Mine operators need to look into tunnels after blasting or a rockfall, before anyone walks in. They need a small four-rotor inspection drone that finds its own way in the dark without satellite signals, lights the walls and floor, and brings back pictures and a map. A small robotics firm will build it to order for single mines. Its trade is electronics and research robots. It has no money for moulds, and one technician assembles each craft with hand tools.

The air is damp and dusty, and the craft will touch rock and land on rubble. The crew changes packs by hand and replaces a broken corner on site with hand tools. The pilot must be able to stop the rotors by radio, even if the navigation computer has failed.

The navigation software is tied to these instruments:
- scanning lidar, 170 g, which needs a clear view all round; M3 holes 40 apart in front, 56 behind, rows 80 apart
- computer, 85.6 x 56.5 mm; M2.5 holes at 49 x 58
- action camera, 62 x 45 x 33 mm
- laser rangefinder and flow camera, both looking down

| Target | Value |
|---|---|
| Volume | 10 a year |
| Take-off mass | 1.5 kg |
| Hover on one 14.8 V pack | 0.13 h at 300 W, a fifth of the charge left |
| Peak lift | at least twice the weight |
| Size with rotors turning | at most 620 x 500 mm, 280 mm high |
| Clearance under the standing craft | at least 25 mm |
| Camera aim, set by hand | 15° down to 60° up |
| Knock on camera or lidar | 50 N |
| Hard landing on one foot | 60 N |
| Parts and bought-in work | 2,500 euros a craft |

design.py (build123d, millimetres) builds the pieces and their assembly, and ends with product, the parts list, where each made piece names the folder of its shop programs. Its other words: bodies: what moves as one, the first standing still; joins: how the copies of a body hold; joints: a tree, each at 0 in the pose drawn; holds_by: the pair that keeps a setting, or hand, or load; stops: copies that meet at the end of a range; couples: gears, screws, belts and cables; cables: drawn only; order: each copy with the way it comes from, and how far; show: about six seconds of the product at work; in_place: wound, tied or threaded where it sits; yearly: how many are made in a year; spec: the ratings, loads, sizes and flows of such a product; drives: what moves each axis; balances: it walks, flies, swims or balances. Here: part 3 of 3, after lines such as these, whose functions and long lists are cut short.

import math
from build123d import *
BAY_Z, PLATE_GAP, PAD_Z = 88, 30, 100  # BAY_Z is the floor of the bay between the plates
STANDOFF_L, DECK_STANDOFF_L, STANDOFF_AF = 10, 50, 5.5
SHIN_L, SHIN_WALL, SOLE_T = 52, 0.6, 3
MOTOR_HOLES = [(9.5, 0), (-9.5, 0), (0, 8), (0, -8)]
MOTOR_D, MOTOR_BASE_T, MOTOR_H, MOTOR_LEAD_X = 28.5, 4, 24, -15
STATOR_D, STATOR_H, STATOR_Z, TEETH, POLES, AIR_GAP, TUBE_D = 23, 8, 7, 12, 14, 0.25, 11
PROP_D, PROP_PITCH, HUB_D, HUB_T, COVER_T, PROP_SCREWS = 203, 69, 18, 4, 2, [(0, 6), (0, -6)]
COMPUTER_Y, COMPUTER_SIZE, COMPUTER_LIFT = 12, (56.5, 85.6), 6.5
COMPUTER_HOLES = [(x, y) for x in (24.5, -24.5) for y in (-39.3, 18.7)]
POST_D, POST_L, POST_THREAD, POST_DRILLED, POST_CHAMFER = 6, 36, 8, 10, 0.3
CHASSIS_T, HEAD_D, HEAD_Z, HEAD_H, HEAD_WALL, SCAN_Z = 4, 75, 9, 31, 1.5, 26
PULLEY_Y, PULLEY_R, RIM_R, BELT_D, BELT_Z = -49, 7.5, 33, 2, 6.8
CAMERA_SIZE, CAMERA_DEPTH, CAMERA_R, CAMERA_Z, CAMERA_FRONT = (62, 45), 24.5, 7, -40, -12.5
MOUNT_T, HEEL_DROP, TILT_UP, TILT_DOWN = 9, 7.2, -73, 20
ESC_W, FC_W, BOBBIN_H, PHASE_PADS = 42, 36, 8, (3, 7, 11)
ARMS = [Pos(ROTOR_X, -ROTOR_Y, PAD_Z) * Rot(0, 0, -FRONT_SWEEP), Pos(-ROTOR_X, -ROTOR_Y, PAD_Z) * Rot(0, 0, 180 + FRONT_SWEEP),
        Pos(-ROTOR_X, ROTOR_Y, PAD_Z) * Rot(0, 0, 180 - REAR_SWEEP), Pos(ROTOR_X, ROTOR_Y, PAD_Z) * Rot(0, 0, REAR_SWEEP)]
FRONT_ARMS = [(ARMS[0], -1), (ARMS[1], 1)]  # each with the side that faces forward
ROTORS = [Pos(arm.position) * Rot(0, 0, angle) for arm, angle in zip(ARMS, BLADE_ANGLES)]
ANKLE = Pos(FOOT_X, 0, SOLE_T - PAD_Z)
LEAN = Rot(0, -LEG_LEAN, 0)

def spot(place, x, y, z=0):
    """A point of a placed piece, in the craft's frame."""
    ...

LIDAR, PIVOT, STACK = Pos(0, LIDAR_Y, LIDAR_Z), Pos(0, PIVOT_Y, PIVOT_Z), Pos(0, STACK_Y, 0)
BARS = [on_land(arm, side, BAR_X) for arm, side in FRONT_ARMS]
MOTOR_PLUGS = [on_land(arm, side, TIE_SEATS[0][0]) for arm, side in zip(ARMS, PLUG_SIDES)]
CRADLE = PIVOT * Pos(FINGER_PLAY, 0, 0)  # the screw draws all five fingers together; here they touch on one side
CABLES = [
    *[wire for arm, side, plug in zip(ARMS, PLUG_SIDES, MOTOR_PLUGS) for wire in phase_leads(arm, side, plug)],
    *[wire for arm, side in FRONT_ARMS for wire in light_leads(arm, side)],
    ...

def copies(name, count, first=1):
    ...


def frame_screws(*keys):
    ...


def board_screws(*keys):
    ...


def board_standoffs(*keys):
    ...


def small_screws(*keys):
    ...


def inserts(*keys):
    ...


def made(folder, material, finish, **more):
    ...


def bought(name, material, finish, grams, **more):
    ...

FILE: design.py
def tapped(points, low, high, d=3, pitch=0.5):
    return [{"male": False, "d": d, "pitch": pitch, "from": [x, y, low], "to": [x, y, high]} for x, y in points]


def put(names, way=(0, 0, 1), travel=40):
    return {"put": [names] if isinstance(names, str) else names, "from": list(way), "travel": travel}


def heading(place, x, y, z):
    return tuple(Vector(spot(place, x, y, z)) - place.position)


def motor_fixed(k):
    return [f"Motor base-{k}", f"Motor stator-{k}", f"Motor windings-{k}", *copies("Motor bearing outer ring", 2, 2 * k - 1)]


def motor_turning(k):
    return [f"Motor bell-{k}", f"Motor shaft-{k}", f"Motor clip-{k}", f"Motor rotor ring-{k}", f"Motor magnets-{k}", *copies("Motor bearing inner ring", 2, 2 * k - 1)]


def arm_steps(k):
    along = heading(ARMS[k - 1] * LEAN, 0, 0, -1)
    leg = [put(f"Leg-{k}"), put(copies("Compression limiter", 4, 4 * k - 3), BELOW, 30), put(f"Shin-{k}", along), put(f"Foot-{k}", along)]
    steps = [put(f"Arm-{k}"), put(inserts(f"top {k}")), put(inserts(f"bottom {k}"), BELOW), put(motor_fixed(k) + motor_turning(k)),
             put(f"@leg {k}", BELOW), put(copies("Motor screw, thread lock", 4, 4 * k - 3), BELOW, 20)]
    if k <= len(FRONT_ARMS):
        steps += [put(f"Light driver board-{k}", BELOW), put(small_screws(f"driver {k}"), BELOW), put([f"Light bar strip-{k}", f"Light bar LED-{k}"], heading(BARS[k - 1], 0, 0, 1))]
    return [{"group": f"leg {k}", "steps": leg}, {"group": f"arm {k}", "steps": steps}]


def fit_arm(k):
    plug = MOTOR_PLUGS[k - 1]
    return [put(f"@arm {k}", travel=130), put(frame_screws(f"arm {k} below"), BELOW), put(f"Motor socket-{k}", heading(plug, 0, 0, 1), 15), put(f"Motor plug-{k}", heading(plug, 1, 0, 0), 10),
            {"put": [f"Inner cable tie-{k}", f"Outer cable tie-{k}"], "in_place": "tied"}]


BELOW, FRONT, REAR = (0, 0, -1), (0, -1, 0), (0, 1, 0)
ROTOR_NAMES = ["front left rotor", "front right rotor", "rear right rotor", "rear left rotor"]
PROPELLERS = ["Propeller CW-1", "Propeller CCW-1", "Propeller CW-2", "Propeller CCW-2"]
SPIN = (-1, 1, -1, 1)  # diagonal rotors turn the same way
MOTOR = "brushless outrunner motor 2308, 1400 KV, 14.8 V, 22 A, shaft 4, sensorless"
SCANNER = "360 degree laser scanner (lidar), 12 m, 15 Hz, 5 V 2.5 W, with belt drive motor and optical encoder"
SINGLE_BOARD = "single-board computer, quad-core, 4 GB, 5 V 13 W, with heat sink"
CONTROLLER = "four-channel brushless speed controller, 31 A a channel, 14.8 V, with 5 V 1.5 A regulator (BEC)"
FLOW_SENSOR = "optical flow camera with sonar, 5 V 0.6 W"
CAMERA = "action camera 62 x 45 x 33, USB, 5 V 2 W"
LIGHT_BAR = "COB LED light bar 190 x 15, 12 V 10 W, 830 mA"
LIDAR_FIXED = ["Lidar chassis-1", "Lidar board-1", "Lidar motor-1", "Lidar belt-1", "Lidar bearing outer ring-1"]
LIDAR_TURNING = ["Lidar head-1", "Lidar optics-1", "Lidar bearing inner ring-1"]
CAMERA_PARTS = ["Camera-1", "Camera lens-1", "Camera display-1"]
LAMINATE = "FR4"

product = {
    "name": "Mine inspection quadcopter drone",
    "yearly": 10,
    "pieces": {
        "Bottom plate": made("bottom_plate", "FR4", "black"),
        "Top plate": made("top_plate", LAMINATE, "black"),
        "Computer deck": made("computer_deck", LAMINATE, "black"),
        "Lidar deck": made("lidar_deck", LAMINATE, "black"),
        "Arm": made("arm", "PA12", "black plastic"),
        "Leg": made("leg", "PA12", "black plastic"),
        "Shin": made("shin", "aluminium 6063-T6", "aluminium"),
        "Foot": made("foot", "PA12", "grey plastic"),
        "Lidar post": made("lidar_post", "aluminium 6061-T6", "aluminium", threads=tapped([(0, 0)], 0, POST_THREAD) + tapped([(0, 0)], POST_L, POST_L - POST_THREAD)),
        "Camera mount": made("camera_mount", "PA12", "black plastic"),
        "Camera frame": made("camera_frame", "PA12", "black plastic"),
        "Camera door": made("camera_door", "PA12", "black plastic"),
        "Camera pad": made("camera_pad", "foam", "black foam"),
        "Floor light holder": made("floor_light_holder", "PA12", "white plastic"),
        "Battery stop": made("battery_stop", "PA12", "black plastic"),
        "Stop pad": made("stop_pad", "foam", "black foam"),
        "Battery pad": made("battery_pad", "silicone", "black rubber"),
        "Converter board": made("converter_board", "FR4", "black"),
        "Range adapter board": made("range_adapter_board", "FR4", "green"),
        "Light driver board": made("light_driver_board", "FR4", "green"),
        "Floor light board": made("floor_light_board", "FR4", "white"),
        "Motor base": bought(MOTOR, "aluminium", "#1f5a2a paint", 5, threads=tapped(MOTOR_HOLES, 0, MOTOR_BASE_T)),
        "Motor stator": bought(MOTOR, "electrical steel", "steel", 10),
        "Motor windings": bought(MOTOR, "copper", "copper", 7),
        "Motor bearing outer ring": bought(MOTOR, "bearing steel", "steel", 0.6),
        "Motor bearing inner ring": bought(MOTOR, "bearing steel", "steel", 0.4),
        "Motor shaft": bought(MOTOR, "stainless steel 420", "steel", 3),
        "Motor clip": bought(MOTOR, "spring steel", "blackened steel", 0.1),
        "Motor bell": bought(MOTOR, "aluminium", "#2c7a34 paint", 4, threads=tapped(PROP_SCREWS, MOTOR_H, MOTOR_H - 5)),
        "Motor rotor ring": bought(MOTOR, "steel", "black paint", 6),
        "Motor magnets": bought(MOTOR, "neodymium", "nickel", 6),
        "Propeller CW": bought("propeller 8 x 2.7 inch, carbon, clockwise, T-type hub", "carbon fibre", "#2b2622 plastic", 7),
        "Propeller CCW": bought("propeller 8 x 2.7 inch, carbon, anticlockwise, T-type hub", "carbon fibre", "#2b2622 plastic", 7),
        "Hub cover": bought("T-type hub cover plate 18 x 2", "aluminium", "#2c7a34 paint", 1.2),
        "Lidar chassis": bought(SCANNER, "PC-ABS", "black plastic", 26),
        "Lidar board": bought(SCANNER, "FR4", "#14321e plastic", 12),
        "Lidar motor": bought(SCANNER, "steel", "zinc steel", 40),
        "Lidar pulley": bought(SCANNER, "acetal", "black plastic", 2),
        "Lidar belt": bought(SCANNER, "rubber", "black rubber", 1),
        "Lidar bearing outer ring": bought(SCANNER, "bearing steel", "steel", 12),
        "Lidar bearing inner ring": bought(SCANNER, "bearing steel", "steel", 9),
        "Lidar head": bought(SCANNER, "PC-ABS", "black plastic", 38),
        "Lidar optics": bought(SCANNER, "FR4 and glass", "#20242c plastic", 30),
        "Computer base": bought(SINGLE_BOARD, "aluminium", "aluminium", 30, threads=tapped(COMPUTER_HOLES, 0, COMPUTER_LIFT, 2.5, 0.45)),
        "Computer board": bought(SINGLE_BOARD, "FR4", "#1c7a34 plastic", 55),
        "Computer heat sink": bought(SINGLE_BOARD, "aluminium", "#55565a paint", 70),
        "Computer ports": bought(SINGLE_BOARD, "steel", "nickel", 28),
        "Computer headers": bought(SINGLE_BOARD, "PBT", "black plastic", 12),
        "Speed controller board": bought(CONTROLLER, "FR4", "black plastic", 11),
        "Speed controller heat sink": bought(CONTROLLER, "aluminium", "#2c9a3c paint", 4),
        "Flight controller": bought("flight controller 36 x 36 with gyro, accelerometer and battery sensing input, 5 V 0.5 W", "FR4", "#26242e plastic", 7),
        "Flow sensor board": bought(FLOW_SENSOR, "FR4", "black plastic", 9),
        "Flow sensor lens": bought(FLOW_SENSOR, "plastic and glass", "black plastic", 7),
        "Flow sensor sonar": bought(FLOW_SENSOR, "plastic", "dark grey plastic", 4),
        "Rangefinder": bought("laser rangefinder 905 nm, 40 m, I2C, 5 V 0.7 W", "ABS", "black plastic", 22),
        "Radio receiver": bought("radio receiver 2.4 GHz with aerial, 5 V", "ABS", "black plastic", 4),
        "Wireless adapter": bought("USB wireless network adapter", "ABS", "black plastic", 3),
        "Camera": bought(CAMERA, "PC", "#2a282e plastic", 115),
        "Camera lens": bought(CAMERA, "glass", "#101018 plastic", 0.6),
        "Camera display": bought(CAMERA, "glass", "#5a5a48 plastic", 0.4),
        "Light bar strip": bought(LIGHT_BAR, "aluminium", "white paint", 13),
        "Light bar LED": bought(LIGHT_BAR, "silicone with phosphor", "#fff6c4 plastic", 3),
        "Floor LED": bought("LED 10 mm, white, 20 mA", "epoxy", "clear", 1),
        "Terminal block": bought("board terminal block, 2 poles, 5.08 pitch, 17 A", "PA66", "#5fae62 plastic", 3),
        # A flight pack has no cut-off of its own, as that would drop the craft
        "Battery": bought("lithium polymer battery pack 4S, 14.8 V, 3.3 Ah, 35C, 135 x 43 x 26, with balance lead", "lithium polymer", "#23262e plastic", 310),
        "Battery alarm": bought("low-voltage alarm for 4 cells, on the balance lead, 3.3 V a cell", "FR4", "black plastic", 6),
        "Rangefinder plug": bought("wire-to-wire connector, 4 poles, 2 mm pitch, latched", "PA66", "white plastic", 0.8),
        "Battery strap": bought("hook and loop battery strap 16 x 200", "fabric", "black fabric", 3, flexible=True),
        "Battery socket": bought("XT90PW-M board connector, 90 A", "PA66", "#f0b418 plastic", 8),
        "Battery plug": bought("XT90 cable plug, 90 A", "PA66", "#f0b418 plastic", 7),
        "Motor socket": bought("MR30 cable socket, 3 poles, 30 A", "PA66", "black plastic", 1.3),
        "Motor plug": bought("MR30 cable plug, 3 poles, 30 A", "PA66", "black plastic", 1.3),
        "USB plug": bought("USB-A plug, moulded on its lead", "PVC", "black plastic", 5),
        "Power plug": bought("angled DC plug 5.5 x 2.1, 5 A", "PVC", "black plastic", 4),
        "Damper": bought("silicone ball damper 12 x 9, for 6.5 holes", "silicone", "black rubber", 1),
        "Grommet": bought("rubber grommet for a 14 mm hole, 14 x 10, 1.5 mm panel", "rubber", "black rubber", 1.06, flexible=True),
        "Cable clip": bought("self-adhesive cable clip 10 x 10, for 3.2 leads", "PA66", "black plastic", 0.3),
        "Rubber bobbin": bought("anti-vibration standoff M3 x 8 + 6, male-female", "rubber and steel", "#d8541e plastic", 0.9,
                                threads=[*tapped([(0, 0)], BOBBIN_H, BOBBIN_H - 5.5), {"male": True, "d": 3, "pitch": 0.5, "from": [0, 0, 0], "to": [0, 0, -6]}]),
        "Inner cable tie": bought("cable tie 2.5 x 160, nylon, 80 N", "PA66", "black plastic", 0.4, flexible=True),
        "Outer cable tie": bought("cable tie 2.5 x 160, nylon, 80 N", "PA66", "black plastic", 0.4, flexible=True),
        "Tail cable tie": bought("cable tie 2.5 x 100, nylon, 80 N", "PA66", "black plastic", 0.15, flexible=True),
        "Aerial cable tie": bought("cable tie 2.5 x 100, nylon, 80 N", "PA66", "black plastic", 0.15, flexible=True),
        "Board standoff": bought("hexagon standoff M3 x 10, female-female, aluminium", "aluminium", "black anodised", 0.5, threads=tapped([(0, 0)], 0, STANDOFF_L)),
        "Nose standoff": bought("hexagon standoff M3 x 30, female-female, aluminium", "aluminium", "aluminium", 1.8, threads=tapped([(0, 0)], 0, 8) + tapped([(0, 0)], PLATE_GAP, PLATE_GAP - 8)),
        "Deck standoff": bought("hexagon standoff M3 x 50, female-female, aluminium", "aluminium", "black anodised", 3.2,
                                threads=tapped([(0, 0)], 0, 8) + tapped([(0, 0)], DECK_STANDOFF_L, DECK_STANDOFF_L - 8)),
        "Thumb screw": bought("action camera thumb screw M5 x 20", "stainless steel and PC", "black plastic", 7, threads=[{"male": True, "d": 5, "pitch": 0.8, "from": [0, 0, 0], "to": [0, 0, -20]}]),
        "Dome nut": {"bought": "DIN1587 M5", "finish": "chrome"},
        "Insert": {"bought": "INSERT M3x6"},
        "Compression limiter": bought("headed compression limiter for M3, 5 x 10.5, knurled, aluminium", "aluminium", "aluminium", 0.4),
        "Frame screw, nylon patch": {"bought": "ISO7380 M3x8", "finish": "blackened steel"},
        "Board screw, nylon patch": {"bought": "ISO7380 M3x6"},
        "Low head screw, nylon patch": bought("ultra-low head socket screw M3 x 6, head 6 x 0.8", "steel", "zinc steel", 0.45,
                                              threads=[{"male": True, "d": 3, "pitch": 0.5, "from": [0, 0, 0], "to": [0, 0, -6]}]),
        "Computer screw, thread lock": {"bought": "ISO7380 M2.5x6"},
        "Motor screw, thread lock": {"bought": "ISO4762 M3x16"},
        "Hub screw, thread lock": {"bought": "ISO4762 M3x10", "finish": "blackened steel"},
        "Lidar screw, nylon patch": {"bought": "ISO4762 M3x10"},
        "Small tapping screw": {"bought": "TAPPING 2.2x6.5"},
        "Large tapping screw": {"bought": "TAPPING 2.9x9.5"},
    },
    "bodies": {
        "frame": ["Bottom plate-1"],
        **{name: [*motor_turning(k), PROPELLERS[k - 1], f"Hub cover-{k}", *copies("Hub screw, thread lock", 2, 2 * k - 1)] for k, name in enumerate(ROTOR_NAMES, 1)},
        "lidar head": LIDAR_TURNING,
        "lidar pulley": ["Lidar pulley-1"],
        "camera": ["Camera frame-1", "Camera door-1", *copies("Camera pad", 2), *CAMERA_PARTS, *small_screws("door")],
    },
    "joins": [
        *[[insert, f"Arm-{k}", "press"] for k in range(1, 5) for insert in inserts(f"top {k}", f"bottom {k}")],  # knurled, and melted in with a hot tip
        *[[insert, "Camera mount-1", "press"] for insert in inserts("camera mount")],  # melted in likewise
        *[[f"Shin-{k}", f"{end}-{k}", "glue"] for k in range(1, 5) for end in ("Leg", "Foot")],  # epoxy, cured with the craft standing on a flat table
        ["Dome nut-1", "Camera mount-1", "press"],  # melted in likewise
        *[[limiter, f"Leg-{k}", "press"] for k in range(1, 5) for limiter in copies("Compression limiter", 4, 4 * k - 3)],
        *[[f"{tie} cable tie-{k}", f"{held}-{k}", "tie"] for k in range(1, 5) for tie, held in (("Inner", "Arm"), ("Inner", "Motor socket"), ("Outer", "Arm"))],
        *[[tie, "Deck standoff-3", "tie"] for tie in copies("Aerial cable tie", 2)],
        ["Tail cable tie-1", "Top plate-1", "tie"],
        *[[damper, plate, "snap"] for damper in copies("Damper", 4) for plate in ("Top plate-1", "Computer deck-1")],
        ["Grommet-1", "Top plate-1", "snap"],
        *[[led, "Floor light board-1", "solder"] for led in copies("Floor LED", 4)],
        *[[block, "Converter board-1", "solder"] for block in copies("Terminal block", 2)],
        ["Battery socket-1", "Bottom plate-1", "solder"],
        *[["Computer board-1", f"Computer {part}-1", "solder"] for part in ("ports", "headers")],
        *[["Computer board-1", f"Computer {part}-1", "glue"] for part in ("base", "heat sink")],
        *[[f"Light bar LED-{k}", f"Light bar strip-{k}", "glue"] for k in (1, 2)],  # the phosphor is cast on its strip
        # Plugs are held by their spring contacts, and pull out by hand
        *[[plug, "Computer ports-1", "press"] for plug in (*copies("USB plug", 3), "Wireless adapter-1")],
        ["Power plug-1", "Computer headers-1", "press"],
        ["Battery plug-1", "Battery socket-1", "press"],
        *[[f"Motor plug-{k}", f"Motor socket-{k}", "press"] for k in range(1, 5)],
        # Stuck on with double-sided tape
        *[[stuck, "Bottom plate-1", "glue"] for stuck in ("Battery pad-1", "Battery alarm-1", *copies("Cable clip", 4))],
        *[[stuck, "Top plate-1", "glue"] for stuck in ("Radio receiver-1", "Rangefinder plug-1", *copies("Cable clip", 2, 5))],
        *[[f"Light bar strip-{k}", f"Arm-{k}", "glue"] for k in (1, 2)],  # the ledges bear its weight, and the ties shut it in
        ["Stop pad-1", "Battery stop-1", "glue"],
        *[[pad, "Camera door-1", "glue"] for pad in copies("Camera pad", 2)],
        *[["Battery strap-1", held, "tie"] for held in ("Battery-1", "Bottom plate-1")],  # hook and loop, closed under the plate
    ],
    "joints": [
        *[{"name": name, "type": "hinge", "on": "frame", "moves": name, "at": spot(rotor, 0, 0, STATOR_Z), "axis": [0, 0, 1]} for name, rotor in zip(ROTOR_NAMES, ROTORS)],
        {"name": "lidar head", "type": "hinge", "on": "frame", "moves": "lidar head", "at": spot(LIDAR, 0, 0), "axis": [0, 0, 1]},
        {"name": "lidar pulley", "type": "hinge", "on": "frame", "moves": "lidar pulley", "at": spot(LIDAR, 0, PULLEY_Y), "axis": [0, 0, 1]},
        {"name": "camera tilt", "type": "hinge", "on": "frame", "moves": "camera", "at": spot(PIVOT, 0, 0), "axis": [1, 0, 0], "range": [TILT_UP, TILT_DOWN], "holds_by": ["Camera mount-1", "Camera frame-1"]},
    ],
    "stops": [{"joint": "camera tilt", "at": end, "between": ["Camera frame-1", "Camera mount-1"]} for end in (TILT_UP, TILT_DOWN)],
    "couples": [{"follows": "lidar pulley", "drive": "lidar head", "between": ["Lidar pulley-1", "Lidar head-1"], "belt": "Lidar belt-1"}],
    "drives": [
        # 0.0068 N m per ampere: 13 A lasting, 22 A peak; 16,500 rpm under load
        *[{"joint": name, "by": [f"Motor stator-{k}", f"Motor bell-{k}"], "rated": 0.09, "peak": 0.15, "speed": 99000} for k, name in enumerate(ROTOR_NAMES, 1)],
        {"joint": "lidar head", "by": ["Lidar motor-1", "Lidar pulley-1"], "rated": 0.01, "peak": 0.03, "speed": 5400},  # the torques are estimates
    ],
    "balances": True,
    "cables": CABLES,
    "order": [  # each lead is laid when the pieces at its ends are in; the steps name pieces only
        *[group for k in range(1, 5) for group in arm_steps(k)],
        {"group": "floor light", "steps": [put("Floor light board-1"), put(copies("Floor LED", 4), BELOW), put("Floor light holder-1", BELOW), put(small_screws("floor light"))]},
        {"group": "camera mount", "steps": [put("Camera mount-1"), put(inserts("camera mount")), put("Dome nut-1", (1, 0, 0), 12)]},
        {"group": "battery stop", "steps": [put("Battery stop-1"), put("Stop pad-1", REAR)]},
        {"group": "roof", "steps": [
            put("Top plate-1"), put([*copies("Damper", 4), "Grommet-1", "Cable clip-6"]), put("Cable clip-5", BELOW),
            put(copies("Deck standoff", 4) + board_standoffs("converter", "adapter")), put("Rangefinder-1", BELOW),
            put(frame_screws("deck below", "rangefinder") + board_screws("converter below"), BELOW), put("@camera mount", BELOW), put(frame_screws("camera mount")),
            put("@floor light", BELOW), put(copies("Large tapping screw", 2)), put("Radio receiver-1")]},
        {"group": "computer", "steps": [
            put("Computer deck-1"), put(["Computer base-1", "Computer board-1", "Computer heat sink-1", "Computer ports-1", "Computer headers-1"]), put(copies("Computer screw, thread lock", 4), BELOW)]},
        {"group": "converter", "steps": [put("Converter board-1"), put(copies("Terminal block", 2))]},
        {"group": "lidar", "steps": [
            put("Lidar deck-1"), put(copies("Lidar post", 4)), put(frame_screws("lidar posts"), BELOW), put([*LIDAR_FIXED, *LIDAR_TURNING, "Lidar pulley-1"]), put(copies("Lidar screw, nylon patch", 4))]},
        {"group": "door", "steps": [put("Camera door-1"), put(copies("Camera pad", 2), FRONT)]},
        {"group": "camera", "steps": [put("Camera frame-1"), put(CAMERA_PARTS, REAR), put("@door", REAR), put(small_screws("door"), REAR)]},
        put("Bottom plate-1"), put(["Battery socket-1", "Battery pad-1", "Battery alarm-1"]), put(copies("Cable clip", 4), BELOW), {"put": ["Battery strap-1"], "in_place": "threaded"},
        put(board_standoffs("stack") + copies("Nose standoff", 2)), put(board_screws("stack below") + frame_screws("nose below"), BELOW),
        put(board_standoffs("flow"), BELOW), put(copies("Low head screw, nylon patch", 4)),
        put(["Flow sensor board-1", "Flow sensor lens-1", "Flow sensor sonar-1"], BELOW), put(board_screws("flow below"), BELOW),
        put(["Speed controller board-1", "Speed controller heat sink-1"]), put(copies("Rubber bobbin", 4)), put("Flight controller-1"), put(board_screws("flight controller")),
        put("@battery stop"), *[step for k in range(1, 5) for step in fit_arm(k)],
        put("@roof", travel=80), put(frame_screws("arms above", "nose above")),
        put("@converter"), put("Range adapter board-1"), put(board_screws("converter above", "adapter")), put("Rangefinder plug-1"),

        put("@computer", travel=60), put([*copies("USB plug", 3), "Wireless adapter-1"], REAR), put("Power plug-1", (1, 0, 0), 12),
        {"put": ["Tail cable tie-1", *copies("Aerial cable tie", 2)], "in_place": "tied"},
        put("@lidar"), put(frame_screws("deck above")),
        put("@camera", FRONT, 60), put("Thumb screw-1", (-1, 0, 0), 22),
        put(PROPELLERS), put(copies("Hub cover", 4)), put(copies("Hub screw, thread lock", 8)),
        put("Battery-1", REAR, 140), put("Battery plug-1", REAR),
    ],
    "show": [
        {"light": True, "seconds": 0.5},
        {"move": {"lidar head": 360, "camera tilt": -25}, "seconds": 1.2},  # the camera is aimed by hand before take-off
        {"move": {"lidar head": 720, "camera tilt": 0, **{name: 720 * way for name, way in zip(ROTOR_NAMES, SPIN)}}, "seconds": 1.3},
        {"move": {"lidar head": 1800, **{name: 4320 * way for name, way in zip(ROTOR_NAMES, SPIN)}}, "seconds": 3, "steady": True},  # the rotors hover at 10,000 rpm
    ],
    "spec": {"grams": 1500, "volts": 14.8, "watts": 300, "run_hours": 0.13,
             "loads": [{"on": "Motor base-1", "newtons": 12.5, "way": [0, 0, 1], "at": spot(ARMS[0], 0, 0)},  # one rotor's thrust at peak torque
                       {"on": "Camera frame-1", "newtons": 50, "way": [0, 1, 0], "at": spot(CRADLE, 0, CAMERA_FRONT, CAMERA_Z)},  # brief knocks against the rock
                       {"on": "Lidar chassis-1", "newtons": 50, "way": [1, 0, 0], "at": spot(LIDAR, -RIM_R, 0, CHASSIS_T)},
                       {"on": "Foot-4", "newtons": 60, "way": [0, 0, 1], "at": spot(ARMS[3] * ANKLE, 0, 0, -SOLE_T)}]},  # the instant of a hard landing on one foot
}
